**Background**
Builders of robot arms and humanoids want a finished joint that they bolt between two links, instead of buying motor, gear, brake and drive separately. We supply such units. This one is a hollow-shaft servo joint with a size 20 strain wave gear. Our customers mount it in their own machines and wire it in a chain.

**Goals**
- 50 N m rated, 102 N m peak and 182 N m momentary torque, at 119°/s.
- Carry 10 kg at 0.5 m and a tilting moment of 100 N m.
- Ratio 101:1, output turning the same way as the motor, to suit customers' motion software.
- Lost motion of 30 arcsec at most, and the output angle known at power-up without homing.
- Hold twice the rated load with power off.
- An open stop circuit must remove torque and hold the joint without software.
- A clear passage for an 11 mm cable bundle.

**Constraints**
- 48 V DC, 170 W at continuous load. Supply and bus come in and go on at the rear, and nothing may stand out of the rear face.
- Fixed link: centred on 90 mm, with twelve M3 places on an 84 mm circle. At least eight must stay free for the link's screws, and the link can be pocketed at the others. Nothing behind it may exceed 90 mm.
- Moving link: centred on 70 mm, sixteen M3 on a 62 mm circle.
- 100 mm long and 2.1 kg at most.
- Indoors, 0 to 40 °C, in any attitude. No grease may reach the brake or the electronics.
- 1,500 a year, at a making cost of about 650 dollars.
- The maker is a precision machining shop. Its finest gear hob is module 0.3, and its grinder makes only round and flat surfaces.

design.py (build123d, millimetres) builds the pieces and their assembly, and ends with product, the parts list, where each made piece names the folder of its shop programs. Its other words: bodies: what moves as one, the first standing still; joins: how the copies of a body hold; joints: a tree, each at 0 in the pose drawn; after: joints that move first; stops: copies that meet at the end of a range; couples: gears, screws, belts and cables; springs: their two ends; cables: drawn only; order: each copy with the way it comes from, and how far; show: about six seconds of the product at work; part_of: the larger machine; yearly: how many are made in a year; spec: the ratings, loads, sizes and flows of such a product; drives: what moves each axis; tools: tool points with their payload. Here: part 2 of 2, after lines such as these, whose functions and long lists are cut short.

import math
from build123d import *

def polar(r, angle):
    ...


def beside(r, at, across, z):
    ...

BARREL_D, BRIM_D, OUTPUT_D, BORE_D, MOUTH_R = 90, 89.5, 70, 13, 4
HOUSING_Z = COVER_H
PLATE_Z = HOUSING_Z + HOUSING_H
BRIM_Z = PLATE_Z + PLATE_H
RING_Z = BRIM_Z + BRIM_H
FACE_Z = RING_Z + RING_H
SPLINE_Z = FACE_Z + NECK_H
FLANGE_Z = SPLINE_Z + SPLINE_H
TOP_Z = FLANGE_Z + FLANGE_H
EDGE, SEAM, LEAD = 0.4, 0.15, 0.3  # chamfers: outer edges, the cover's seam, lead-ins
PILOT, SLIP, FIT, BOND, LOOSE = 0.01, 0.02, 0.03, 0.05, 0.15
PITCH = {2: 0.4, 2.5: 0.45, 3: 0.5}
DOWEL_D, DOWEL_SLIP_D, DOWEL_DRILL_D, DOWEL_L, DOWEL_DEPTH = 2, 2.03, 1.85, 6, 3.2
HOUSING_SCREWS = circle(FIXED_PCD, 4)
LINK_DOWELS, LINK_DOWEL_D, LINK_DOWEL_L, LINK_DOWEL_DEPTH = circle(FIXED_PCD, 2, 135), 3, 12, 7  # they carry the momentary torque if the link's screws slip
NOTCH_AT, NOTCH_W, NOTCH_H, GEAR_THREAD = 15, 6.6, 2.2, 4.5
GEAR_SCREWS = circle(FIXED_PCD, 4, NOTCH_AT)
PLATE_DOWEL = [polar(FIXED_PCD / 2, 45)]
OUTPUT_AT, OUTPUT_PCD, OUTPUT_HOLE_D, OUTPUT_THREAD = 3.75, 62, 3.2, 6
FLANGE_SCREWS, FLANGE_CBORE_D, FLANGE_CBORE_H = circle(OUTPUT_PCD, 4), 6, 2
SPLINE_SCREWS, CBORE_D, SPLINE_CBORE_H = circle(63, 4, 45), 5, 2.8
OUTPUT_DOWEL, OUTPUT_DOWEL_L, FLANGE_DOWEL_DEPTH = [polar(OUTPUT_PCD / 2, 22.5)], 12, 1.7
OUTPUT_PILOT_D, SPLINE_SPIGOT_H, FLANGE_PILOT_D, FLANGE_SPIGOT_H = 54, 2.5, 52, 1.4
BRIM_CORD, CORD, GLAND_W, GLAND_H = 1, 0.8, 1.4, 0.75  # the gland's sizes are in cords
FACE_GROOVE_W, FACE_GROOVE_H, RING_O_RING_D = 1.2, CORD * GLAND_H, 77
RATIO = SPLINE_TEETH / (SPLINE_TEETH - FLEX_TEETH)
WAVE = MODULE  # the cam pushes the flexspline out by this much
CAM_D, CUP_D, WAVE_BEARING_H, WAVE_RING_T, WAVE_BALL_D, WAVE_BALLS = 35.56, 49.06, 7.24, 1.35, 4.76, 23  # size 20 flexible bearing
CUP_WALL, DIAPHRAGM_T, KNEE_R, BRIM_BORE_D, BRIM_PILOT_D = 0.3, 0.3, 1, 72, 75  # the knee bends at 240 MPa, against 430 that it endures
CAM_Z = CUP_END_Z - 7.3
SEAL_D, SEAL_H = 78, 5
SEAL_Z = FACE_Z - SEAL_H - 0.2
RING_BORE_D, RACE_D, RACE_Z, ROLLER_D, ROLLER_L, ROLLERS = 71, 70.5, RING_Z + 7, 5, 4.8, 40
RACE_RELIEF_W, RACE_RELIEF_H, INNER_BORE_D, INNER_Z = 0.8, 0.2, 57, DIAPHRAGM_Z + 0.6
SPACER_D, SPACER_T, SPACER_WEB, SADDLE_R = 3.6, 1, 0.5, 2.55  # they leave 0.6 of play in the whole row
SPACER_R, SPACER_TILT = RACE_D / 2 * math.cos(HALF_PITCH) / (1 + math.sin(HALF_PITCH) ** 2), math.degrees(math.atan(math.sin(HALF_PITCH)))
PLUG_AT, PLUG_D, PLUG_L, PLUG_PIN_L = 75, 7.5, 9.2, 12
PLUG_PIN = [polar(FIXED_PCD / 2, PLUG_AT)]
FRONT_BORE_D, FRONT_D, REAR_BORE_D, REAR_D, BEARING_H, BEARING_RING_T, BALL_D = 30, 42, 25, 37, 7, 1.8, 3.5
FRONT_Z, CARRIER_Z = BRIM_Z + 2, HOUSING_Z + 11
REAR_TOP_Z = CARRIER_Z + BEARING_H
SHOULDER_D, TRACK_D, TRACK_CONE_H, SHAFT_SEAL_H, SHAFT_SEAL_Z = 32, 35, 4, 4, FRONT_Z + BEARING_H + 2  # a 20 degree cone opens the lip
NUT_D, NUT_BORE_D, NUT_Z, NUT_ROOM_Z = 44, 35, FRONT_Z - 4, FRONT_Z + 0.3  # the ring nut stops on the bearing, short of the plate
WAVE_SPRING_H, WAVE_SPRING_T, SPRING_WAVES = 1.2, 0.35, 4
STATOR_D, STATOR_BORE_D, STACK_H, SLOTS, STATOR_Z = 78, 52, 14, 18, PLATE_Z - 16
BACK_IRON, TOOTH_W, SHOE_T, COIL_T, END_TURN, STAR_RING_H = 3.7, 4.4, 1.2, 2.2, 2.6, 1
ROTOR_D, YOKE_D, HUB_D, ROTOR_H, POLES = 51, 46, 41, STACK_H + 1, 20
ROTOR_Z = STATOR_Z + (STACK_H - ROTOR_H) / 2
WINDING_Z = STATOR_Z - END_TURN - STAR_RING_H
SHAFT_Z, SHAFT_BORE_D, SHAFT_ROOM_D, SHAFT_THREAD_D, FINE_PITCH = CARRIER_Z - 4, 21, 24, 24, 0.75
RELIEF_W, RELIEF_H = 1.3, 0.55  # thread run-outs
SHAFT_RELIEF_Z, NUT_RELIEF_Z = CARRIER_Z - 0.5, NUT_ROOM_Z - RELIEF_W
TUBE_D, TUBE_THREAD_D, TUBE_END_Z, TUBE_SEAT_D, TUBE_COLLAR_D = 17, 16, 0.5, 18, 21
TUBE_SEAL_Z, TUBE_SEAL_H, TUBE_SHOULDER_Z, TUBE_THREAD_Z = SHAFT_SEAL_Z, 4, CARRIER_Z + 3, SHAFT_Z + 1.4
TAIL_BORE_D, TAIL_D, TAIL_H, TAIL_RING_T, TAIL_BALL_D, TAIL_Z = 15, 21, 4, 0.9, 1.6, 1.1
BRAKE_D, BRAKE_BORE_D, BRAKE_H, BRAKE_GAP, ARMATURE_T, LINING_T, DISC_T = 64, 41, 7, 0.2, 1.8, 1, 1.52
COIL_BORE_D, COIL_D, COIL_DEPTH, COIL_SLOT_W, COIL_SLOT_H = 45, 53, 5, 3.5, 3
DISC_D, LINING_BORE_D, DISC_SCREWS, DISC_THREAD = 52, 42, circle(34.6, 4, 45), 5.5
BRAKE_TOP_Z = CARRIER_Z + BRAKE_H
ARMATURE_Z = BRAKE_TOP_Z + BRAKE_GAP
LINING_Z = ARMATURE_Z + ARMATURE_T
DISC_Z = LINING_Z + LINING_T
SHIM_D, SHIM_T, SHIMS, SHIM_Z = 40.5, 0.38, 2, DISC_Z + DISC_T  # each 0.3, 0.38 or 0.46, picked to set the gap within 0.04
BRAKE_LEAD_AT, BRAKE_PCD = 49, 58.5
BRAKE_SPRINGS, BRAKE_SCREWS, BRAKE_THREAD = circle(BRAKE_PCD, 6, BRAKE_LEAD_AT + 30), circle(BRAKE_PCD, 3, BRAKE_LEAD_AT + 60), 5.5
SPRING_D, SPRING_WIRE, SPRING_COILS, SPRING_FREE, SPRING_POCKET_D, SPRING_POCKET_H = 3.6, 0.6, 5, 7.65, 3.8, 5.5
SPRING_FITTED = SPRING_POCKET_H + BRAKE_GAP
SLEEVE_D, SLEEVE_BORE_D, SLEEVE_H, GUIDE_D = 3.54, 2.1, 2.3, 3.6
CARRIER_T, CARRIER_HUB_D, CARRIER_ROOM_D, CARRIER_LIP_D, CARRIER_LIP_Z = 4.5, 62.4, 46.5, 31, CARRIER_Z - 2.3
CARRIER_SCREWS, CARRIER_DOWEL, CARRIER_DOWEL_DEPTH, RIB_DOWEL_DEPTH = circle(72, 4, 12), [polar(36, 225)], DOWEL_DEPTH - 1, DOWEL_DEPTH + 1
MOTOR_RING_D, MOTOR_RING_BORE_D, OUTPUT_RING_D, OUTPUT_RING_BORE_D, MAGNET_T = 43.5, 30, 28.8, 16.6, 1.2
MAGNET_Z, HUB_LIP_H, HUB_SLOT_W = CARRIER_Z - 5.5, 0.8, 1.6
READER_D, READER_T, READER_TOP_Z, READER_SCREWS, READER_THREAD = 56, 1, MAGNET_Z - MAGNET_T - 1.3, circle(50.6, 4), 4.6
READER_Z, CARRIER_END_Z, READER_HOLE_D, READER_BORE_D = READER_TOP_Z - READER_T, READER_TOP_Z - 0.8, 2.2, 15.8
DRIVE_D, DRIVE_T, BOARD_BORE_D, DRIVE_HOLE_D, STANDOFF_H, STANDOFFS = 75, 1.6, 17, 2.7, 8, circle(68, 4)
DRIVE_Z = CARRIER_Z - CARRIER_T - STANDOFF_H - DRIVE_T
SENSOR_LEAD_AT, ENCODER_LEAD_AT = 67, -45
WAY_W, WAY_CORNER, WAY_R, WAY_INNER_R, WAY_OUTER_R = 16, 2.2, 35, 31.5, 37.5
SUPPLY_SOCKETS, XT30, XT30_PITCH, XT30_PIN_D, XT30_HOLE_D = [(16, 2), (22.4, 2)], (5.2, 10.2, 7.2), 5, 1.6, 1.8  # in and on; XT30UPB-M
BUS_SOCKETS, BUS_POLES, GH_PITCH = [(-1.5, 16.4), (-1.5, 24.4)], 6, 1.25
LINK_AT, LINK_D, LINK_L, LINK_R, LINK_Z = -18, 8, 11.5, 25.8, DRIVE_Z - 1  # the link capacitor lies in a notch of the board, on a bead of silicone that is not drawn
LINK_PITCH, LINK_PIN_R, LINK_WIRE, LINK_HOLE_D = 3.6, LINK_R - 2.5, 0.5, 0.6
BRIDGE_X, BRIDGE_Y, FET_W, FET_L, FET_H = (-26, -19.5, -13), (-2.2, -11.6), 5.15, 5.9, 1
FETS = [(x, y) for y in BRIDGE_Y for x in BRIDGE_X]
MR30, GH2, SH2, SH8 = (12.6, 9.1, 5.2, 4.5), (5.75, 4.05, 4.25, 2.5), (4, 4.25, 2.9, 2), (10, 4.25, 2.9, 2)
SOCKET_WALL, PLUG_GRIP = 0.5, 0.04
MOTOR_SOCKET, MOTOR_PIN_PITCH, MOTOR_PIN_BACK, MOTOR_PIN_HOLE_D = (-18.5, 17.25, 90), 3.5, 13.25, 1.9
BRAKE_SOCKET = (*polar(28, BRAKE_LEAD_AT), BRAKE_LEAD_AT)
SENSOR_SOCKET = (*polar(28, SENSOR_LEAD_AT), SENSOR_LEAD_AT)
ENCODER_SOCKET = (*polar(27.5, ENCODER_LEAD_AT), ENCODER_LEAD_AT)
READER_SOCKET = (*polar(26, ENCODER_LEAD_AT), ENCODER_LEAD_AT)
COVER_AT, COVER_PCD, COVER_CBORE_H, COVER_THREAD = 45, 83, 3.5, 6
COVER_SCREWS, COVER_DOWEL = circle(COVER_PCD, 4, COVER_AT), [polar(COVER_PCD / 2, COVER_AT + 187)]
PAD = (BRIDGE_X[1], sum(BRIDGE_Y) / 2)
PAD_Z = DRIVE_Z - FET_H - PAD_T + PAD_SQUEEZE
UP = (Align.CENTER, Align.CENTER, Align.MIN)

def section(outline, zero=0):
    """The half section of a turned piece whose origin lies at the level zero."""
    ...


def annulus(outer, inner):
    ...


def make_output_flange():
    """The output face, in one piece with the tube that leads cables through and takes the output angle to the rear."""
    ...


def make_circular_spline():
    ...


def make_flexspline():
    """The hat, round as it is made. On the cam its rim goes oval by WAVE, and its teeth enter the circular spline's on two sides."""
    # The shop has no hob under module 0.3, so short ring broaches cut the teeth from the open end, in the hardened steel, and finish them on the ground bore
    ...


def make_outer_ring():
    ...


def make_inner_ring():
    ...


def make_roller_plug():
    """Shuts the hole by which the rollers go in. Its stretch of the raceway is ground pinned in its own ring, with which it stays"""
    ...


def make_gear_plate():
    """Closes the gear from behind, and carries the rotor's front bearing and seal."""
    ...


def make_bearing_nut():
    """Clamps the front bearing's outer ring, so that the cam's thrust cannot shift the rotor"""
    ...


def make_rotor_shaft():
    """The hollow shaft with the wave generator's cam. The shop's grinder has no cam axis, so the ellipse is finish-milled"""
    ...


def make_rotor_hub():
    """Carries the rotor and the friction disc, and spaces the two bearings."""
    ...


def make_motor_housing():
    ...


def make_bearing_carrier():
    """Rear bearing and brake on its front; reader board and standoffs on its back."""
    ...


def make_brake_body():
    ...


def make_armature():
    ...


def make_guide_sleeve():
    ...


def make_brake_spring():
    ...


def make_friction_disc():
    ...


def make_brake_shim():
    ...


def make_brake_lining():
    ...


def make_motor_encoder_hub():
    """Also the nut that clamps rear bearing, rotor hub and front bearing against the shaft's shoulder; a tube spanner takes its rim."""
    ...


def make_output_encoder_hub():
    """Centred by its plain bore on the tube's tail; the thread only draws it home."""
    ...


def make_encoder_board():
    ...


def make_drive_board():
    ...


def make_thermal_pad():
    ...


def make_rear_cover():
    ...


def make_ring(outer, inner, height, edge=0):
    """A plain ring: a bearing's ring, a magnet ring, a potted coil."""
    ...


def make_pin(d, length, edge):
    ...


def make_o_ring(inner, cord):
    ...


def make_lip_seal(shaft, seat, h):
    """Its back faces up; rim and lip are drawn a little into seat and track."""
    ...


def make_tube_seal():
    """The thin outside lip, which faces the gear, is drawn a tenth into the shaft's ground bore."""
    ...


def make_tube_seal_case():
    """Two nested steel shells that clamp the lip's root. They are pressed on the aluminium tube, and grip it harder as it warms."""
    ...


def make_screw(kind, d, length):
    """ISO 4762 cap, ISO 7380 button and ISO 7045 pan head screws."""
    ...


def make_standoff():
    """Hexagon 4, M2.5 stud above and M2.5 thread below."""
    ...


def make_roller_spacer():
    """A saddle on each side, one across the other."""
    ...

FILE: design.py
def make_bearing_inner(inner, outer, balls, h=BEARING_H, wall=BEARING_RING_T, ball=BALL_D):
    """Inner ring with its balls."""
    with BuildPart() as ring:
        add(make_ring(inner + 2 * wall, inner, h, wall / 6))
        with Locations((0, 0, h / 2)), PolarLocations((inner + outer) / 4, balls):
            Sphere(ball / 2, rotation=(0, 0, 90))
    return ring.part


def make_bearing_outer(inner, outer, h=BEARING_H, wall=BEARING_RING_T, ball=BALL_D):
    """Outer ring with a seal or shield on each side."""
    land, lip, edge, back = outer - 2 * wall, inner + 2 * wall + 0.1, wall / 6, h / 7
    with BuildPart() as ring:
        revolve(section([(land, 0), (outer, 0, edge), (outer, h, edge), (land, h), (land, h - edge), (lip, h - edge), (lip, h - back),
                         (land, h - back), (land, back), (lip, back), (lip, edge), (land, edge)]))
        with Locations((0, 0, h / 2)):
            Torus((inner + outer) / 4, ball / 2 + 0.01, mode=Mode.SUBTRACT)
    return ring.part


def make_wave_bearing_inner():
    """Inner ring as the cam holds it, with balls and cage."""
    pitch = (CAM_D + CUP_D) / 4
    with BuildPart() as inner:
        with BuildSketch():
            Ellipse(CAM_D / 2 + WAVE_RING_T + WAVE, CAM_D / 2 + WAVE_RING_T - WAVE)
            Ellipse(CAM_D / 2 + WAVE, CAM_D / 2 - WAVE, mode=Mode.SUBTRACT)
        extrude(amount=WAVE_BEARING_H)
        extrude(Pos(0, 0, 0.5) * annulus(2 * pitch + 2, 2 * pitch - 2), 1.5)
        with Locations((0, 0, WAVE_BEARING_H / 2)), PolarLocations(pitch, WAVE_BALLS):
            Sphere(WAVE_BALL_D / 2, rotation=(0, 0, 90))
    return inner.part


def make_wave_bearing_outer():
    """Outer ring, round like the flexspline that it lies in."""
    with BuildPart() as outer:
        add(make_ring(CUP_D, CUP_D - 2 * WAVE_RING_T, WAVE_BEARING_H, LEAD))
        with Locations((0, 0, WAVE_BEARING_H / 2)):
            Torus((CAM_D + CUP_D) / 4, WAVE_BALL_D / 2 + FIT, mode=Mode.SUBTRACT)
    return outer.part


def make_wave_spring():
    """Its waves are drawn a tenth into the carrier and the bearing."""
    rise = (WAVE_SPRING_H + 0.2 - WAVE_SPRING_T) / 2
    rims = [Edge.make_spline([Vector(*polar(d / 2, a), rise * (1 + math.sin(math.radians(SPRING_WAVES * a))) - 0.1) for a in range(0, 360, 10)], periodic=True) for d in (REAR_D - 0.4, REAR_D - 2 * BEARING_RING_T)]
    with BuildPart() as spring:
        add(Solid.extrude(Face.make_surface_from_curves(*rims), (0, 0, WAVE_SPRING_T)))
    return spring.part


def make_stator_core():
    with BuildPart() as core:
        with BuildSketch():
            add(annulus(STATOR_BORE_D + 2 * SHOE_T, STATOR_BORE_D))
            with PolarLocations(STATOR_BORE_D / 2, SLOTS, 180 / SLOTS):
                Rectangle(4 * SHOE_T, 1.6, mode=Mode.SUBTRACT)
            add(annulus(STATOR_D, STATOR_D - 2 * BACK_IRON))
            with PolarLocations((STATOR_D + STATOR_BORE_D) / 4, SLOTS):
                Rectangle((STATOR_D - STATOR_BORE_D) / 2 - SHOE_T, TOOTH_W)
        extrude(amount=STACK_H)
        chamfer([e for e in core.edges().filter_by(GeomType.CIRCLE) if e.radius > STATOR_D / 2 - 1], 0.2)
    return core.part


def make_stator_winding():
    """A coil on each tooth, and the ring that joins them in star."""
    inner, outer = STATOR_BORE_D / 2 + SHOE_T + 0.3, STATOR_D / 2 - BACK_IRON - 0.5
    with BuildPart() as winding:
        with BuildSketch(*[Plane((*polar(inner, 360 * k / SLOTS), STACK_H / 2), x_dir=(0, 0, 1), z_dir=(*polar(1, 360 * k / SLOTS), 0)) for k in range(SLOTS)]):
            RectangleRounded(STACK_H + 2 * END_TURN, TOOTH_W + 2 * COIL_T, END_TURN)
            Rectangle(STACK_H, TOOTH_W, mode=Mode.SUBTRACT)
        extrude(amount=outer - inner)
        extrude(Pos(0, 0, WINDING_Z - STATOR_Z) * annulus(2 * WAY_R + 3, 2 * WAY_R - 3), STAR_RING_H + 0.3)
    return winding.part


def make_rotor_magnet():
    with BuildPart() as magnet:
        revolve(section([(YOKE_D, 0), (ROTOR_D, 0), (ROTOR_D, ROTOR_H), (YOKE_D, ROTOR_H)]), revolution_arc=300 / POLES)
    return magnet.part


def make_block(length, width, height):
    with BuildPart() as block:
        Box(length, width, height, align=UP)
    return block.part


def make_supply_socket():
    """XT30, upright: two pins in a shroud whose end at the minus pin is bevelled, so that the plug goes in one way only."""
    width, length, height = XT30
    with BuildPart() as socket:
        with BuildSketch() as body:
            Rectangle(width, length)
            chamfer(body.vertices().group_by(Axis.Y)[-1], 1.4)
        extrude(amount=height)
        extrude(Pos(0, 0, height) * offset(body.sketch, -SOCKET_WALL, kind=Kind.INTERSECTION, mode=Mode.PRIVATE), -0.75 * height, mode=Mode.SUBTRACT)
        with Locations((0, 0, -DRIVE_T - 0.6)), GridLocations(0, XT30_PITCH, 1, 2):
            Cylinder(XT30_PIN_D / 2, DRIVE_T + height, align=UP)
    return socket.part


def make_link_capacitor():
    """Lies along x, its bung at x = 0; the leads are bent up into the board."""
    reach, rise = LINK_R - LINK_PIN_R, DRIVE_Z + DRIVE_T + 0.6 - LINK_Z
    with BuildPart() as capacitor:
        add(Rot(0, 90, 0) * make_pin(LINK_D, LINK_L, -0.5))
        with GridLocations(0, LINK_PITCH, 1, 2):
            Cylinder(LINK_WIRE / 2, reach + LINK_WIRE, rotation=(0, -90, 0), align=UP)
        with Locations((-reach, 0, 0)), GridLocations(0, LINK_PITCH, 1, 2):
            Cylinder(0.45 * LINK_WIRE, rise, align=UP)
    return capacitor.part


def keyed_mouth(size, grip=0):
    """The mouth of a side-entry socket, with a key in one corner."""
    width, height = size[0] - 2 * SOCKET_WALL + grip, size[2] - 2 * SOCKET_WALL
    with BuildSketch(Plane.YZ) as mouth:
        with Locations((0, size[2] / 2)):
            Rectangle(width, height)
        chamfer(mouth.vertices().sort_by_distance((width, height))[0], height / 3)
    return mouth.sketch


def make_socket(size, pins=()):
    """Stands on z = 0 with its mouth at x = 0, facing +x."""
    width, depth, height, _ = size
    with BuildPart() as socket:
        Box(depth, width, height, align=(Align.MAX, Align.CENTER, Align.MIN))
        extrude(keyed_mouth(size), -0.7 * depth, mode=Mode.SUBTRACT)
        for y in pins:
            with Locations((-depth, y, height / 2)):
                Box(MOTOR_PIN_BACK - depth + 0.6, 1.2, 1.2, align=(Align.MAX, Align.CENTER, Align.CENTER))
            with Locations((-MOTOR_PIN_BACK, y, -DRIVE_T - 0.6)):
                Box(1.2, 1.2, DRIVE_T + 0.6 + height / 2, align=UP)
    return socket.part


def make_plug(size):
    width, depth, height, out = size
    with BuildPart() as plug:
        with Locations((0, 0, height / 2)):
            Box(out, width - SOCKET_WALL, height - SOCKET_WALL, align=(Align.MIN, Align.CENTER, Align.CENTER))
        extrude(keyed_mouth(size, PLUG_GRIP), -0.7 * depth)
    return plug.part


def make_bus_socket():
    """JST GH, top entry."""
    row = GH_PITCH * (BUS_POLES - 1)
    with BuildPart() as socket:
        Box(row + 4.5, 4.25, 4.25, align=UP)
        with Locations((0, 0, 1)):
            Box(row + 2.65, 3, 4, align=UP, mode=Mode.SUBTRACT)
            with GridLocations(GH_PITCH, 0, BUS_POLES, 1):
                Box(0.3, 0.8, 2.4, align=UP)
    return socket.part


# ---------------------------------------------------------------- places

OUTPUT = Rot(0, 0, OUTPUT_AT)
FLIP = Rot(180, 0, 0)


def level(z):
    return Pos(0, 0, z)


def standing(places, z):
    return [Pos(x, y, z) for x, y in places]


def hanging(places, z):
    """Turned over: screws that go in from the rear, parts on a board's rear side."""
    return [Pos(x, y, z) * FLIP for x, y in places]


def facing(socket, z):
    x, y, way = socket
    return Pos(x, y, z) * Rot(0, 0, way) * FLIP


def in_race(k, r=RACE_D / 2):
    """The k-th place in the raceway, counted from the plug; x points outward."""
    return Rot(0, 0, PLUG_AT + 360 * k / ROLLERS) * Pos(r, 0, RACE_Z)


if __name__ == "__main__":
    roller, spacer, magnet = make_pin(ROLLER_D, ROLLER_L, LEAD), make_roller_spacer(), make_rotor_magnet()
    dowel, standoff, sleeve, spring = make_pin(DOWEL_D, DOWEL_L, 0.2), make_standoff(), make_guide_sleeve(), make_brake_spring()
    spline_o_ring, supply_socket, transistor = make_o_ring(OUTPUT_PILOT_D, CORD), make_supply_socket(), make_block(FET_W, FET_L, FET_H)
    encoder_socket, encoder_plug, bus_socket = make_socket(SH8), make_plug(SH8), make_bus_socket()
    assembly = Compound(children=[
        level(HOUSING_Z) * make_motor_housing(),  # Motor housing-1
        make_rear_cover(),  # Rear cover-1
        level(PLATE_Z) * make_gear_plate(),  # Gear plate-1
        level(BRIM_Z) * make_flexspline(),  # Flexspline-1
        level(RING_Z) * make_outer_ring(),  # Outer ring-1
        OUTPUT * level(INNER_Z) * make_inner_ring(),  # Inner ring-1
        OUTPUT * level(SPLINE_Z) * make_circular_spline(),  # Circular spline-1
        OUTPUT * level(FLANGE_Z) * make_output_flange(),  # Output flange-1
        *[place * make_screw("cap", 3, 30) for place in standing(HOUSING_SCREWS, FACE_Z)],  # Housing screw
        *[place * make_screw("button", 3, 8) for place in hanging(GEAR_SCREWS, PLATE_Z + NOTCH_H)],  # Gear screw
        *[OUTPUT * place * make_screw("button", 3, 14) for place in standing(FLANGE_SCREWS, TOP_Z - FLANGE_CBORE_H)],  # Flange screw
        *[OUTPUT * place * make_screw("cap", 2.5, 10) for place in standing(SPLINE_SCREWS, FLANGE_Z - SPLINE_CBORE_H)],  # Spline screw
        OUTPUT * Pos(*OUTPUT_DOWEL[0], SPLINE_Z - DOWEL_L / 2) * make_pin(DOWEL_D, OUTPUT_DOWEL_L, 0.2),  # Output dowel-1
        Pos(*PLATE_DOWEL[0], PLATE_Z - DOWEL_L / 2) * dowel,  # Dowel-1
        Pos(*CARRIER_DOWEL[0], CARRIER_Z + RIB_DOWEL_DEPTH - DOWEL_DEPTH - DOWEL_L / 2) * dowel,  # Dowel-2
        Pos(*COVER_DOWEL[0], HOUSING_Z - DOWEL_L / 2) * dowel,  # Dowel-3
        *[in_race(k) * Rot(0, 45 + 90 * k, 0) * level(-ROLLER_L / 2) * roller for k in range(ROLLERS)],  # Roller
        *[in_race(k + 0.5, SPACER_R) * Rot(SPACER_TILT * (-1) ** k, 0, 0) * Rot(0, 45 + 90 * k, 0) * Rot(90, 0, 0) * spacer for k in range(ROLLERS)],  # Roller spacer
        Location(Plane((*polar(RING_BORE_D / 2, PLUG_AT), RACE_Z), x_dir=(*polar(1, PLUG_AT + 90), 0), z_dir=(*polar(1, PLUG_AT), 0))) * make_roller_plug(),  # Roller plug-1
        Pos(*PLUG_PIN[0], RING_Z + 0.5) * make_pin(DOWEL_D, PLUG_PIN_L, 0.2),  # Plug pin-1
        *[place * make_pin(LINK_DOWEL_D, LINK_DOWEL_L, 0.3) for place in standing(LINK_DOWELS, FACE_Z - LINK_DOWEL_DEPTH)],  # Link dowel
        level(SEAL_Z) * make_lip_seal(OUTPUT_D, SEAL_D, SEAL_H),  # Output seal-1
        level(SPLINE_Z - CORD * GLAND_H / 2) * spline_o_ring,  # Spline O-ring-1
        level(FLANGE_Z - FACE_GROOVE_H / 2) * spline_o_ring,  # Spline O-ring-2
        level(RING_Z + FACE_GROOVE_H / 2) * make_o_ring(RING_O_RING_D, CORD),  # Front brim O-ring-1
        level(BRIM_Z + BRIM_CORD * GLAND_H / 2) * make_o_ring(BRIM_BORE_D, BRIM_CORD),  # Rear brim O-ring-1
        level(TUBE_SEAL_Z) * make_tube_seal(),  # Tube seal-1
        level(TUBE_SEAL_Z) * make_tube_seal_case(),  # Tube seal case-1
        level(TAIL_Z) * make_bearing_inner(TAIL_BORE_D, TAIL_D, 18, TAIL_H, TAIL_RING_T, TAIL_BALL_D),  # Tail bearing inner ring-1
        level(TAIL_Z) * make_bearing_outer(TAIL_BORE_D, TAIL_D, TAIL_H, TAIL_RING_T, TAIL_BALL_D),  # Tail bearing outer ring-1
        level(SHAFT_Z) * make_rotor_shaft(),  # Rotor shaft-1
        level(CAM_Z) * make_wave_bearing_inner(),  # Flexible bearing inner ring-1
        level(CAM_Z) * make_wave_bearing_outer(),  # Flexible bearing outer ring-1
        level(SHAFT_SEAL_Z + SHAFT_SEAL_H) * FLIP * make_lip_seal(TRACK_D, FRONT_D, SHAFT_SEAL_H),  # Shaft seal-1
        level(FRONT_Z) * make_bearing_inner(FRONT_BORE_D, FRONT_D, 18),  # Front bearing inner ring-1
        level(FRONT_Z) * make_bearing_outer(FRONT_BORE_D, FRONT_D),  # Front bearing outer ring-1
        level(NUT_Z) * make_bearing_nut(),  # Bearing nut-1
        level(REAR_TOP_Z) * make_rotor_hub(),  # Rotor hub-1
        level(ROTOR_Z) * make_ring(YOKE_D, HUB_D, ROTOR_H, 0.2),  # Rotor yoke-1
        *[Rot(0, 0, 360 * k / POLES) * level(ROTOR_Z) * magnet for k in range(POLES)],  # Rotor magnet
        level(STATOR_Z) * make_stator_core(),  # Stator core-1
        level(STATOR_Z) * make_stator_winding(),  # Stator winding-1
        Rot(0, 0, SENSOR_LEAD_AT) * Pos(WAY_R, 0, WINDING_Z) * FLIP * make_block(2, 3, 1.5),  # Thermistor-1
        *[level(SHIM_Z + k * SHIM_T) * make_brake_shim() for k in range(SHIMS)],  # Brake shim
        level(DISC_Z) * make_friction_disc(),  # Friction disc-1
        level(LINING_Z) * make_brake_lining(),  # Brake lining-1
        *[place * make_screw("button", 2.5, 6) for place in hanging(DISC_SCREWS, DISC_Z)],  # Disc screw
        level(ARMATURE_Z) * make_armature(),  # Armature-1
        level(CARRIER_Z) * make_brake_body(),  # Brake body-1
        level(BRAKE_TOP_Z - COIL_DEPTH) * make_ring(COIL_D - 0.1, COIL_BORE_D + 0.1, COIL_DEPTH - 0.3),  # Brake coil-1
        *[place * spring for place in standing(BRAKE_SPRINGS, BRAKE_TOP_Z - SPRING_POCKET_H)],  # Brake spring
        *[place * sleeve for place in standing(BRAKE_SCREWS, BRAKE_TOP_Z)],  # Guide sleeve
        *[place * make_screw("pan", 2, 14) for place in standing(BRAKE_SCREWS, BRAKE_TOP_Z + SLEEVE_H)],  # Brake screw
        level(CARRIER_Z) * make_bearing_inner(REAR_BORE_D, REAR_D, 15),  # Rear bearing inner ring-1
        level(CARRIER_Z) * make_bearing_outer(REAR_BORE_D, REAR_D),  # Rear bearing outer ring-1
        level(CARRIER_Z - WAVE_SPRING_H) * make_wave_spring(),  # Wave spring-1
        level(CARRIER_Z) * make_bearing_carrier(),  # Bearing carrier-1
        *[place * make_screw("cap", 2.5, 10) for place in hanging(CARRIER_SCREWS, CARRIER_Z - CARRIER_T)],  # Carrier screw
        level(MAGNET_Z) * make_motor_encoder_hub(),  # Motor encoder hub-1
        level(MAGNET_Z - MAGNET_T) * make_ring(MOTOR_RING_D, MOTOR_RING_BORE_D, MAGNET_T, 0.1),  # Motor encoder ring-1
        level(MAGNET_Z) * make_output_encoder_hub(),  # Output encoder hub-1
        level(MAGNET_Z - MAGNET_T) * make_ring(OUTPUT_RING_D, OUTPUT_RING_BORE_D, MAGNET_T, 0.1),  # Output encoder ring-1
        level(READER_Z) * make_encoder_board(),  # Encoder board-1

        *[place * make_screw("pan", 2, 5) for place in hanging(READER_SCREWS, READER_Z)],  # Encoder board screw
        *[place * Rot(0, 0, 30 + 90 * k) * standoff for k, place in enumerate(standing(STANDOFFS, CARRIER_Z - CARRIER_T))],  # Standoff
        level(DRIVE_Z) * make_drive_board(),  # Drive board-1
        *[place * make_screw("pan", 2.5, 6) for place in hanging(STANDOFFS, DRIVE_Z)],  # Drive board screw
        *[place * transistor for place in hanging(FETS, DRIVE_Z)],  # Power transistor
        *[place * supply_socket for place in hanging(SUPPLY_SOCKETS, DRIVE_Z)],  # Supply socket
        Rot(0, 0, LINK_AT) * Pos(LINK_R, 0, LINK_Z) * make_link_capacitor(),  # Link capacitor-1
        *[place * bus_socket for place in hanging(BUS_SOCKETS, DRIVE_Z)],  # Bus socket
        facing(MOTOR_SOCKET, DRIVE_Z) * make_socket(MR30, (-MOTOR_PIN_PITCH, 0, MOTOR_PIN_PITCH)),  # Motor socket-1
        facing(MOTOR_SOCKET, DRIVE_Z) * make_plug(MR30),  # Motor plug-1
        facing(BRAKE_SOCKET, DRIVE_Z) * make_socket(GH2),  # Brake socket-1
        facing(BRAKE_SOCKET, DRIVE_Z) * make_plug(GH2),  # Brake plug-1
        facing(SENSOR_SOCKET, DRIVE_Z) * make_socket(SH2),  # Thermistor socket-1
        facing(SENSOR_SOCKET, DRIVE_Z) * make_plug(SH2),  # Thermistor plug-1
        facing(ENCODER_SOCKET, DRIVE_Z) * encoder_socket,  # Encoder socket-1
        facing(ENCODER_SOCKET, DRIVE_Z) * encoder_plug,  # Encoder plug-1
        facing(READER_SOCKET, READER_Z) * encoder_socket,  # Encoder socket-2
        facing(READER_SOCKET, READER_Z) * encoder_plug,  # Encoder plug-2
        Pos(*PAD, PAD_Z) * make_thermal_pad(),  # Thermal pad-1
        *[place * make_screw("cap", 2.5, 12) for place in hanging(COVER_SCREWS, COVER_CBORE_H)],  # Cover screw
    ])


# ---------------------------------------------------------------- product

def copies(name, count):
    return [f"{name}-{k + 1}" for k in range(count)]


def made(folder, material, finish, **more):
    return {"folder": folder, "material": material, "finish": finish, **more}


def bought(name, material, finish, grams, **more):
    return {"bought": name, "material": material, "finish": finish, "grams": grams, **more}


def thread(male, d, pitch, start, end):
    return {"male": male, "d": d, "pitch": pitch, "from": [0, 0, start], "to": [0, 0, end]}


def front(*names, travel=40):
    return {"put": list(names), "from": [0, 0, 1], "travel": travel}


def rear(*names, travel=40):
    return {"put": list(names), "from": [0, 0, -1], "travel": travel}


def radial(name, at, travel):
    return {"put": [name], "from": [*polar(1, at), 0], "travel": travel}


def fed():
    """Rollers and spacers go in at the plug hole and are pushed round both ways, the farthest first."""
    row = [(f"Roller{kind}-{k + 1}", (360 * (k + half) / ROLLERS + 180) % 360 - 180) for k in range(ROLLERS) for kind, half in (("", 0), (" spacer", 0.5))]
    saddle = (SPACER_T - SPACER_WEB) / 2  # the last roller spreads the row by this much each way
    spread = {"aside": {name: [*polar(way * saddle, PLUG_AT + 90), 0] for name, way in (("Roller spacer-1", 1), (f"Roller spacer-{ROLLERS}", -1))}}
    return [radial(name, PLUG_AT, 16) | ({"turn": {"at": [0, 0, RACE_Z], "axis": [0, 0, 1], "angle": -angle}} if angle else spread)
            for name, angle in sorted(row, key=lambda item: -abs(item[1]))]


def lead(d, colour, *points):
    return {"d": d, "finish": f"{colour} plastic", "through": [["frame", list(point), list(way)] for point, way in points]}


def plugged(socket, size, across, d, z):
    """The end of a lead that comes down its way, bends inward and enters the plug of a socket on the drive board."""
    x, y, way = socket
    (ux, uy), (vx, vy) = polar(1, way), polar(1, way + 90)
    x, y, bend, height = x + across * vx, y + across * vy, 3.2 * d, DRIVE_Z - size[2] / 2
    reach = math.sqrt(WAY_R ** 2 - (x * vx + y * vy) ** 2) - (x * ux + y * uy)
    spot = lambda out, up: (x + out * ux, y + out * uy, up)
    down, inward = (0, 0, -1), (-ux, -uy, 0)
    return [(spot(reach, z), down), (spot(reach, height + bend), down), (spot(reach - bend, height), inward), (spot(size[3] - 0.5, height), inward)]


def brake_lead(across):
    z = BRAKE_TOP_Z - COIL_SLOT_H / 2 - 0.3
    outward = (*polar(1, BRAKE_LEAD_AT), 0)
    return [(beside(COIL_D / 2 - 0.3, BRAKE_LEAD_AT, across, z), outward), (beside(WAY_R - 2.6, BRAKE_LEAD_AT, across, z), outward), *plugged(BRAKE_SOCKET, GH2, across, 0.8, z - 2.6)]


def encoder_lead(across):
    high, low, (ux, uy) = READER_Z - SH8[2] / 2, DRIVE_Z - SH8[2] / 2, polar(1, ENCODER_LEAD_AT)
    start, end = (math.hypot(*socket[:2]) + SH8[3] - 0.5 for socket in (READER_SOCKET, ENCODER_SOCKET))
    spot = lambda r, z: beside(r, ENCODER_LEAD_AT, across, z)
    return [(spot(start, high), (ux, uy, 0)), (spot(WAY_INNER_R, high), (ux, uy, 0)), (spot(WAY_INNER_R + (high - low) / 2, (high + low) / 2), (0, 0, -1)),
            (spot(WAY_INNER_R, low), (-ux, -uy, 0)), (spot(end, low), (-ux, -uy, 0))]


AL6061, AL7075, CRMO, BEARING_STEEL = "aluminium 6061-T6", "aluminium 7075-T6", "alloy steel 42CrMo4", "bearing steel 100Cr6"
MOTOR = "frameless torque motor 78 x 14, 48 V, 0.82 N m at 7.5 A, 1.6 N m peak"
TUBE_SEAL = "PTFE rotary lip seal 18 x 25 x 4, outside lip, in a stainless steel case"
WAVE_BEARING = "flexible ball bearing 35.56 x 49.06 x 7.24"
FRONT_BEARING, REAR_BEARING, TAIL_BEARING = "ball bearing 6806-2RZ 30 x 42 x 7", "ball bearing 6805-2RZ 25 x 37 x 7", "ball bearing 6702-ZZ 15 x 21 x 4"
BLACK_SCREW = {"finish": "blackened steel"}
LEAD_SOCKETS = ["Motor socket-1", "Brake socket-1", "Thermistor socket-1", "Encoder socket-1"]
ON_DRIVE_BOARD = [*copies("Power transistor", 6), *copies("Supply socket", 2), "Link capacitor-1", *copies("Bus socket", 2), *LEAD_SOCKETS]

product = {
    "name": "Strain wave servo joint, size 20, 101:1",
    "yearly": 1500,  # of this size, ratio and bus
    "part_of": "robot arm or humanoid",
    "pieces": {
        "Motor housing": made("motor_housing", AL6061, "aluminium"),
        "Rear cover": made("rear_cover", AL6061, "aluminium"),
        "Gear plate": made("gear_plate", AL6061, "#1b1d28 anodised aluminium", threads=[thread(False, NUT_D, FINE_PITCH, NUT_Z - PLATE_Z, NUT_RELIEF_Z - PLATE_Z)]),
        "Flexspline": made("flexspline", CRMO, "steel"),
        "Outer ring": made("outer_ring", BEARING_STEEL, "#1e202b blackened steel"),
        "Inner ring": made("inner_ring", BEARING_STEEL, "steel"),
        "Roller plug": made("roller_plug", BEARING_STEEL, "#1e202b blackened steel"),
        "Circular spline": made("circular_spline", CRMO, "polished steel"),
        "Output flange": made("output_flange", AL7075, "aluminium", threads=[thread(True, TUBE_THREAD_D, FINE_PITCH, TUBE_THREAD_Z - FLANGE_Z, TUBE_SHOULDER_Z - RELIEF_W - FLANGE_Z)]),
        "Rotor shaft": made("rotor_shaft", CRMO, "steel", threads=[thread(True, SHAFT_THREAD_D, FINE_PITCH, 0, SHAFT_RELIEF_Z - SHAFT_Z)]),
        "Rotor hub": made("rotor_hub", AL7075, "aluminium"),
        "Bearing nut": made("bearing_nut", AL7075, "aluminium", threads=[thread(True, NUT_D, FINE_PITCH, 0, FRONT_Z - NUT_Z)]),
        "Bearing carrier": made("bearing_carrier", AL6061, "aluminium"),
        "Brake body": made("brake_body", "mild steel S235", "zinc steel"),
        "Armature": made("armature", "mild steel S235", "nickel"),
        "Guide sleeve": made("guide_sleeve", "stainless steel 303", "stainless steel"),
        "Brake spring": made("brake_spring", "spring steel", "steel"),
        "Friction disc": made("friction_disc", "mild steel S235", "blackened steel"),
        "Brake shim": made("brake_shim", "stainless steel 304", "stainless steel"),
        "Brake lining": made("brake_lining", "bakelite", "#4a3a2c plastic"),  # a phenolic friction compound, friction 0.4
        "Motor encoder hub": made("motor_encoder_hub", AL7075, "aluminium", threads=[thread(False, SHAFT_THREAD_D, FINE_PITCH, SHAFT_Z - MAGNET_Z, CARRIER_Z - MAGNET_Z)]),
        "Output encoder hub": made("output_encoder_hub", AL7075, "aluminium", threads=[thread(False, TUBE_THREAD_D, FINE_PITCH, TUBE_THREAD_Z - MAGNET_Z, TUBE_SHOULDER_Z - MAGNET_Z)]),
        "Encoder board": made("encoder_board", "FR4", "green"),
        "Drive board": made("drive_board", "FR4", "green"),
        "Thermal pad": made("thermal_pad", "silicone", "#7fa6c9 rubber"),  # soft, filled gap pad
        "Stator core": bought(MOTOR, "steel", "dark grey steel", 178),
        "Stator winding": bought(MOTOR, "copper", "copper", 87),
        "Rotor yoke": bought(MOTOR, "steel", "steel", 39),
        "Rotor magnet": bought(MOTOR, "NdFeB", "nickel", 1.79),
        "Thermistor": bought("NTC thermistor 10k", "epoxy", "black plastic", 0.1),
        "Flexible bearing inner ring": bought(WAVE_BEARING, BEARING_STEEL, "steel", 20),
        "Flexible bearing outer ring": bought(WAVE_BEARING, BEARING_STEEL, "steel", 10),
        "Front bearing inner ring": bought(FRONT_BEARING, BEARING_STEEL, "steel", 14),
        "Front bearing outer ring": bought(FRONT_BEARING, BEARING_STEEL, "steel", 12),
        "Rear bearing inner ring": bought(REAR_BEARING, BEARING_STEEL, "steel", 12),
        "Rear bearing outer ring": bought(REAR_BEARING, BEARING_STEEL, "steel", 10),
        "Tail bearing inner ring": bought(TAIL_BEARING, BEARING_STEEL, "steel", 1.7),
        "Tail bearing outer ring": bought(TAIL_BEARING, BEARING_STEEL, "steel", 1.7),
        "Roller": bought("bearing roller 5 x 4.8, hardened and ground, in grades of 0.002", BEARING_STEEL, "steel", 0.73),
        "Roller spacer": bought("crossed roller spacer for 5 mm rollers", "PA6", "white plastic", 0.01),
        "Plug pin": {"bought": "ISO2338 2x12"},
        "Wave spring": bought("wave spring washer 36.6 x 33.4 x 0.35, 4 waves, 2.25 free, 40 N at 1.2", "spring steel", "blackened steel", 0.6, flexible=True),
        "Output seal": bought("rotary lip seal 70 x 78 x 5 NBR", "rubber NBR", "#2b2c31 rubber", 6),
        "Shaft seal": bought("rotary lip seal 35 x 42 x 4 FKM, without spring", "rubber FKM", "#5a3424 rubber", 3),
        "Tube seal": bought(TUBE_SEAL, "PTFE", "dark grey plastic", 0.3, flexible=True),
        "Tube seal case": bought(TUBE_SEAL, "stainless steel 304", "stainless steel", 1.7),
        "Spline O-ring": {"bought": "ORING 54x0.8", "material": "rubber NBR"},
        "Front brim O-ring": {"bought": "ORING 77x0.8", "material": "rubber NBR"},
        "Rear brim O-ring": {"bought": "ORING 72x1", "material": "rubber NBR"},
        "Brake coil": bought("potted brake coil 5 V 2.15 W", "copper", "copper", 18),
        "Motor encoder ring": bought("nonius magnet ring 43.5 x 30, 32 pole pairs of 2 mm", "bonded ferrite", "black plastic", 3.3),
        "Output encoder ring": bought("nonius magnet ring 28.8 x 16.6, 32 pole pairs of 1.28 mm", "bonded ferrite", "black plastic", 1.8),
        "Power transistor": bought("MOSFET BSC040N10NS5 100 V", "epoxy", "black plastic", 0.1),
        "Supply socket": bought("socket XT30UPB-M 2-pole, keyed, 15 A, 30 A peak", "PA6", "yellow plastic", 0.9),
        "Link capacitor": bought("electrolytic capacitor 47 uF 100 V 105 C, 8 x 11.5", "aluminium", "black plastic", 1),
        "Bus socket": bought("socket JST GH 6-pole, top entry", "PA6", "#e8e2d0 plastic", 0.3),
        "Motor socket": bought("socket MR30PW 3-pole, 15 A, 30 A peak", "PA6", "yellow plastic", 1.6),
        "Motor plug": bought("plug MR30 3-pole, 15 A, 30 A peak", "PA6", "yellow plastic", 1.2),
        "Brake socket": bought("socket JST GH 2-pole, 1 A", "PA6", "#e8e2d0 plastic", 0.15),
        "Brake plug": bought("plug JST GH 2-pole, 1 A", "PA6", "white plastic", 0.05),
        "Thermistor socket": bought("socket JST SH 2-pole", "PA6", "#e8e2d0 plastic", 0.1),
        "Thermistor plug": bought("plug JST SH 2-pole", "PA6", "white plastic", 0.03),
        "Encoder socket": bought("socket JST SH 8-pole", "PA6", "#e8e2d0 plastic", 0.2),
        "Encoder plug": bought("plug JST SH 8-pole", "PA6", "white plastic", 0.1),
        "Standoff": bought("hexagon standoff M2.5 x 8, male-female", "brass", "brass", 0.85, threads=[thread(True, 2.5, PITCH[2.5], 0, 4), thread(False, 2.5, PITCH[2.5], -STANDOFF_H, 6 - STANDOFF_H)]),
        "Dowel": {"bought": "ISO2338 2x6"},
        "Output dowel": {"bought": "ISO2338 2x12"},
        "Link dowel": bought("dowel pin 3 m6 x 12, hardened and ground", BEARING_STEEL, "steel", 0.67),
        "Housing screw": {"bought": "ISO4762 M3x30", **BLACK_SCREW},
        "Gear screw": {"bought": "ISO7380 M3x8", **BLACK_SCREW},
        "Flange screw": {"bought": "ISO7380 M3x14", **BLACK_SCREW},
        "Spline screw": {"bought": "ISO4762 M2.5x10", **BLACK_SCREW},
        "Disc screw": {"bought": "ISO7380 M2.5x6"},
        "Brake screw": {"bought": "ISO7045 M2x14"},
        "Carrier screw": {"bought": "ISO4762 M2.5x10", **BLACK_SCREW},
        "Encoder board screw": {"bought": "ISO7045 M2x5"},
        "Drive board screw": {"bought": "ISO7045 M2.5x6"},
        "Cover screw": {"bought": "ISO4762 M2.5x12", **BLACK_SCREW},
    },
    "bodies": {
        "frame": ["Motor housing-1"],
        "output": ["Output flange-1", "Circular spline-1", "Inner ring-1", "Output dowel-1", "Tube seal-1", "Tube seal case-1", "Tail bearing inner ring-1", "Output encoder hub-1", "Output encoder ring-1",
                   *copies("Spline O-ring", 2), *copies("Flange screw", 4), *copies("Spline screw", 4)],
        "rotor": ["Rotor shaft-1", "Flexible bearing inner ring-1", "Front bearing inner ring-1", "Rear bearing inner ring-1", "Rotor hub-1", "Rotor yoke-1", *copies("Rotor magnet", POLES),
                  "Friction disc-1", "Brake lining-1", *copies("Brake shim", SHIMS), *copies("Disc screw", 4), "Motor encoder hub-1", "Motor encoder ring-1"],
        "armature": ["Armature-1"],
    },
    # All screws, the bearing nut and both encoder hubs go in with threadlocker, which is not listed
    "joins": [
        ["Stator core-1", "Motor housing-1", "press"],  # shrunk into the heated housing
        ["Thermistor-1", "Stator winding-1", "glue"], ["Roller plug-1", "Outer ring-1", "glue"],
        ["Rotor yoke-1", "Rotor hub-1", "glue"], ["Rotor hub-1", "Rotor shaft-1", "glue"],
        ["Flexible bearing inner ring-1", "Rotor shaft-1", "press"], ["Front bearing inner ring-1", "Rotor shaft-1", "press"], ["Rear bearing inner ring-1", "Rotor shaft-1", "press"],
        ["Output seal-1", "Outer ring-1", "press"], ["Shaft seal-1", "Gear plate-1", "press"], ["Tube seal case-1", "Output flange-1", "press"],
        ["Tail bearing outer ring-1", "Rear cover-1", "press"], ["Tail bearing inner ring-1", "Output flange-1", "press"],  # 130 N on the thin tube, by a sleeve through the cover
        # The dowels are m6 in H7, a light drive fit, and all but the link's lie shut in at both ends
        ["Plug pin-1", "Outer ring-1", "press"], *[[name, "Outer ring-1", "press"] for name in copies("Link dowel", 2)],
        ["Output dowel-1", "Circular spline-1", "press"], ["Dowel-1", "Gear plate-1", "press"], ["Dowel-2", "Motor housing-1", "press"], ["Dowel-3", "Motor housing-1", "press"],
        ["Brake coil-1", "Brake body-1", "glue"], ["Brake lining-1", "Friction disc-1", "glue"],
        ["Motor encoder ring-1", "Motor encoder hub-1", "glue"], ["Output encoder ring-1", "Output encoder hub-1", "glue"],
        *[[part, "Drive board-1", "solder"] for part in ON_DRIVE_BOARD], ["Encoder socket-2", "Encoder board-1", "solder"],
        *[[socket.replace("socket", "plug"), socket, "press"] for socket in LEAD_SOCKETS + ["Encoder socket-2"]],  # by their contacts' grip, the GH plug by a latch too
    ],
    "joints": [
        {"name": "output", "type": "hinge", "on": "frame", "moves": "output", "at": [0, 0, RACE_Z], "axis": [0, 0, 1], "after": {"brake": BRAKE_GAP}},
        {"name": "rotor", "type": "hinge", "on": "frame", "moves": "rotor", "at": [0, 0, FRONT_Z + BEARING_H / 2], "axis": [0, 0, 1]},
        {"name": "brake", "type": "slide", "on": "frame", "moves": "armature", "at": [0, 0, ARMATURE_Z], "axis": [0, 0, -1], "range": [0, BRAKE_GAP]},
    ],
    "stops": [{"joint": "brake", "at": 0, "between": ["Armature-1", "Brake lining-1"]}, {"joint": "brake", "at": BRAKE_GAP, "between": ["Armature-1", "Brake body-1"]}],
    # The flexspline is held, so each turn of the cam moves the circular spline on by two of its 202 teeth, the same way round.
    "couples": [{"follows": "rotor", "drive": "output", "ratio": RATIO, "between": ["Flexible bearing inner ring-1", "Circular spline-1"]}],
    # Six springs of 19 N: 1.07 N m at the rotor, three times what the rated load drives back through the gear.
    "springs": [{"copy": name, "from": ["frame", [x, y, ARMATURE_Z - SPRING_FITTED]], "to": ["armature", [x, y, ARMATURE_Z]]} for name, (x, y) in zip(copies("Brake spring", 6), BRAKE_SPRINGS)],
    # 0.82 and 1.6 N m at 2,000 rpm, less 0.07 for the rotor's seals and bearings, give 53 and 108 N m through 101:1 at 70%
    "drives": [{"joint": "output", "by": ["Stator core-1", "Rotor yoke-1"], "rated": 50, "peak": 102, "speed": 119, "brake": True}],
    "tools": [{"on": "Output flange-1", "at": [0, 0, TOP_Z], "payload_kg": 10}],  # carried 0.5 m out, on a link that is no part of the joint
    # Rails: 24 to 48 V from the robot, in and on by two keyed XT30 sockets: 3.5 A rated and 7.5 A peak at 48 V, twice that at 24 V.
    #        Twenty 10 uF ceramics carry the bridge's ripple, a 47 uF electrolytic damps the lead, and a 5 kW diode clamps surges. The main fuse and the braking resistor are the robot's.
    #        5 V 0.3 A from the LM5164, for encoders and stop logic. 3.3 V 0.15 A from the TLV75533, for controller and bus transceiver.
    # Motor: DRV8353 and six 100 V MOSFETs at 40 kHz, 7.5 A rated and 14.5 A peak, by three 0.8 mm2 leads and the MR30 plug.
    # Brake: 1 A slow fuse, two low-side MOSFETs in series and a freewheel diode; 24 V 2 A for 0.05 s to pull in, then 5 V 0.43 A, by two leads and the GH plug.
    # Thermistor: a controller input, by two leads and the SH plug. Both encoders: SPI, by the eight-core flat lead.
    # Stop: two isolated lines of 24 to 48 V run with the bus, through the robot's stop button. If either opens, or the motor pumps the supply over 57 V,
    #       the gate driver is disabled and the brake coil cut, whatever the controller does; the springs close the brake.
    "cables": [
        *[lead(1.6, colour, *plugged(MOTOR_SOCKET, MR30, k * MOTOR_PIN_PITCH, 1.6, WINDING_Z + 0.3)) for k, colour in ((-1, "red"), (0, "yellow"), (1, "blue"))],
        *[lead(0.8, colour, *brake_lead(across)) for across, colour in ((-0.625, "red"), (0.625, "black"))],
        *[lead(0.7, "white", *plugged(SENSOR_SOCKET, SH2, across, 0.7, WINDING_Z - 1.2)) for across in (-0.5, 0.5)],
        *[lead(0.7, "grey" if k else "red", *encoder_lead(k - 3.5)) for k in range(8)],
    ],
    "order": [
        front("Motor housing-1"),
        {"group": "stator", "steps": [front("Stator core-1", "Stator winding-1"), rear("Thermistor-1")]},
        front("@stator"),
        # Rollers, seal lips, teeth, the cup's wall and the flexible bearing are packed with 12 g of strain wave gear grease as they go in, which fills half of the sealed room
        {"group": "gear", "steps": [
            front("Outer ring-1"), front(*copies("Link dowel", 2)), front("Inner ring-1"), *fed(), radial("Roller plug-1", PLUG_AT, 16), rear("Plug pin-1"), front("Output seal-1"),
            rear("Front brim O-ring-1"), rear("Flexspline-1"), rear("Rear brim O-ring-1"),
            {"group": "plate", "steps": [
                front("Gear plate-1"), rear("Dowel-1"), front("Shaft seal-1"), rear("Front bearing outer ring-1", "Front bearing inner ring-1"), rear("Bearing nut-1")]},
            rear("@plate"), rear(*copies("Gear screw", 4)),
            # The wave generator enters the cup's open end, with the front bearing's inner ring backed from the rear; the circular spline then goes over the oval teeth.
            {"group": "wave generator", "steps": [front("Rotor shaft-1"), front("Flexible bearing inner ring-1", "Flexible bearing outer ring-1")]},
            front("@wave generator", travel=70),
            front("Spline O-ring-1"), front("Circular spline-1"), front("Output dowel-1"), front(*copies("Spline screw", 4)),
            {"group": "magnet rotor", "steps": [front("Rotor hub-1"), rear("Rotor yoke-1", *copies("Rotor magnet", POLES))]},
            rear("@magnet rotor", travel=50)]},
        front("@gear", travel=50), front(*copies("Housing screw", 4)),
        {"group": "disc", "steps": [front("Friction disc-1"), rear("Brake lining-1")]},
        # The shims are picked by the lining's depth under the housing's rib, before the rear bearing goes on.
        rear("Brake shim-2"), rear("Brake shim-1"), rear("@disc"), rear(*copies("Disc screw", 4)), rear("Rear bearing inner ring-1", "Rear bearing outer ring-1"), rear("Dowel-2", "Dowel-3"),
        {"group": "brake", "steps": [
            front("Bearing carrier-1"), front("Brake body-1"), front("Brake coil-1"), front(*copies("Brake spring", 6)), front(*copies("Guide sleeve", 3)),
            front("Armature-1"), front(*copies("Brake screw", 3)), front("Wave spring-1")]},
        rear("@brake"), rear(*copies("Carrier screw", 4)),
        {"group": "motor encoder", "steps": [front("Motor encoder hub-1"), rear("Motor encoder ring-1")]},
        # The front is still open: a pin spanner in the cam holds the shaft for its nut, and a dial gauge finds the shaft within 0.02 of the circular spline's pilot.
        rear("@motor encoder"),
        front("Spline O-ring-2"),
        {"group": "tube", "steps": [front("Output flange-1"), rear("Tube seal case-1", "Tube seal-1", travel=75)]},
        front("@tube", travel=95), front(*copies("Flange screw", 4)),
        {"group": "output encoder", "steps": [front("Output encoder hub-1"), rear("Output encoder ring-1")]},
        rear("@output encoder"),
        {"group": "reader", "steps": [front("Encoder board-1"), rear("Encoder socket-2"), radial("Encoder plug-2", ENCODER_LEAD_AT, 6)]},
        rear("@reader"), rear(*copies("Encoder board screw", 4)), rear(*copies("Standoff", 4)),
        {"group": "drive", "steps": [front("Drive board-1"), rear(*ON_DRIVE_BOARD)]},
        rear("@drive"), rear(*copies("Drive board screw", 4)),
        radial("Motor plug-1", MOTOR_SOCKET[2], 8), radial("Brake plug-1", BRAKE_LEAD_AT, 5), radial("Thermistor plug-1", SENSOR_LEAD_AT, 5), radial("Encoder plug-1", ENCODER_LEAD_AT, 5),
        {"group": "cover", "steps": [front("Rear cover-1"), front("Tail bearing outer ring-1", "Tail bearing inner ring-1"), front("Thermal pad-1")]},
        rear("@cover"), rear(*copies("Cover screw", 4)),
    ],
    "show": [
        {"move": {"brake": BRAKE_GAP}, "seconds": 0.3},
        {"move": {"output": 200}, "seconds": 2.6},
        {"move": {"output": 110}, "seconds": 1.3},
        {"move": {"output": 0}, "seconds": 1.5},
        {"move": {"brake": 0}, "seconds": 0.3},
    ],
    "spec": {"size": [BARREL_D, BARREL_D, TOP_Z], "grams": 1880, "volts": 48, "watts": 170,
             "mates": [["Output flange-1", "PCD 62"], ["Outer ring-1", "PCD 84"]],
             "loads": [{"joint": "output", "newton_metres": 182}]},  # the momentary limit
}
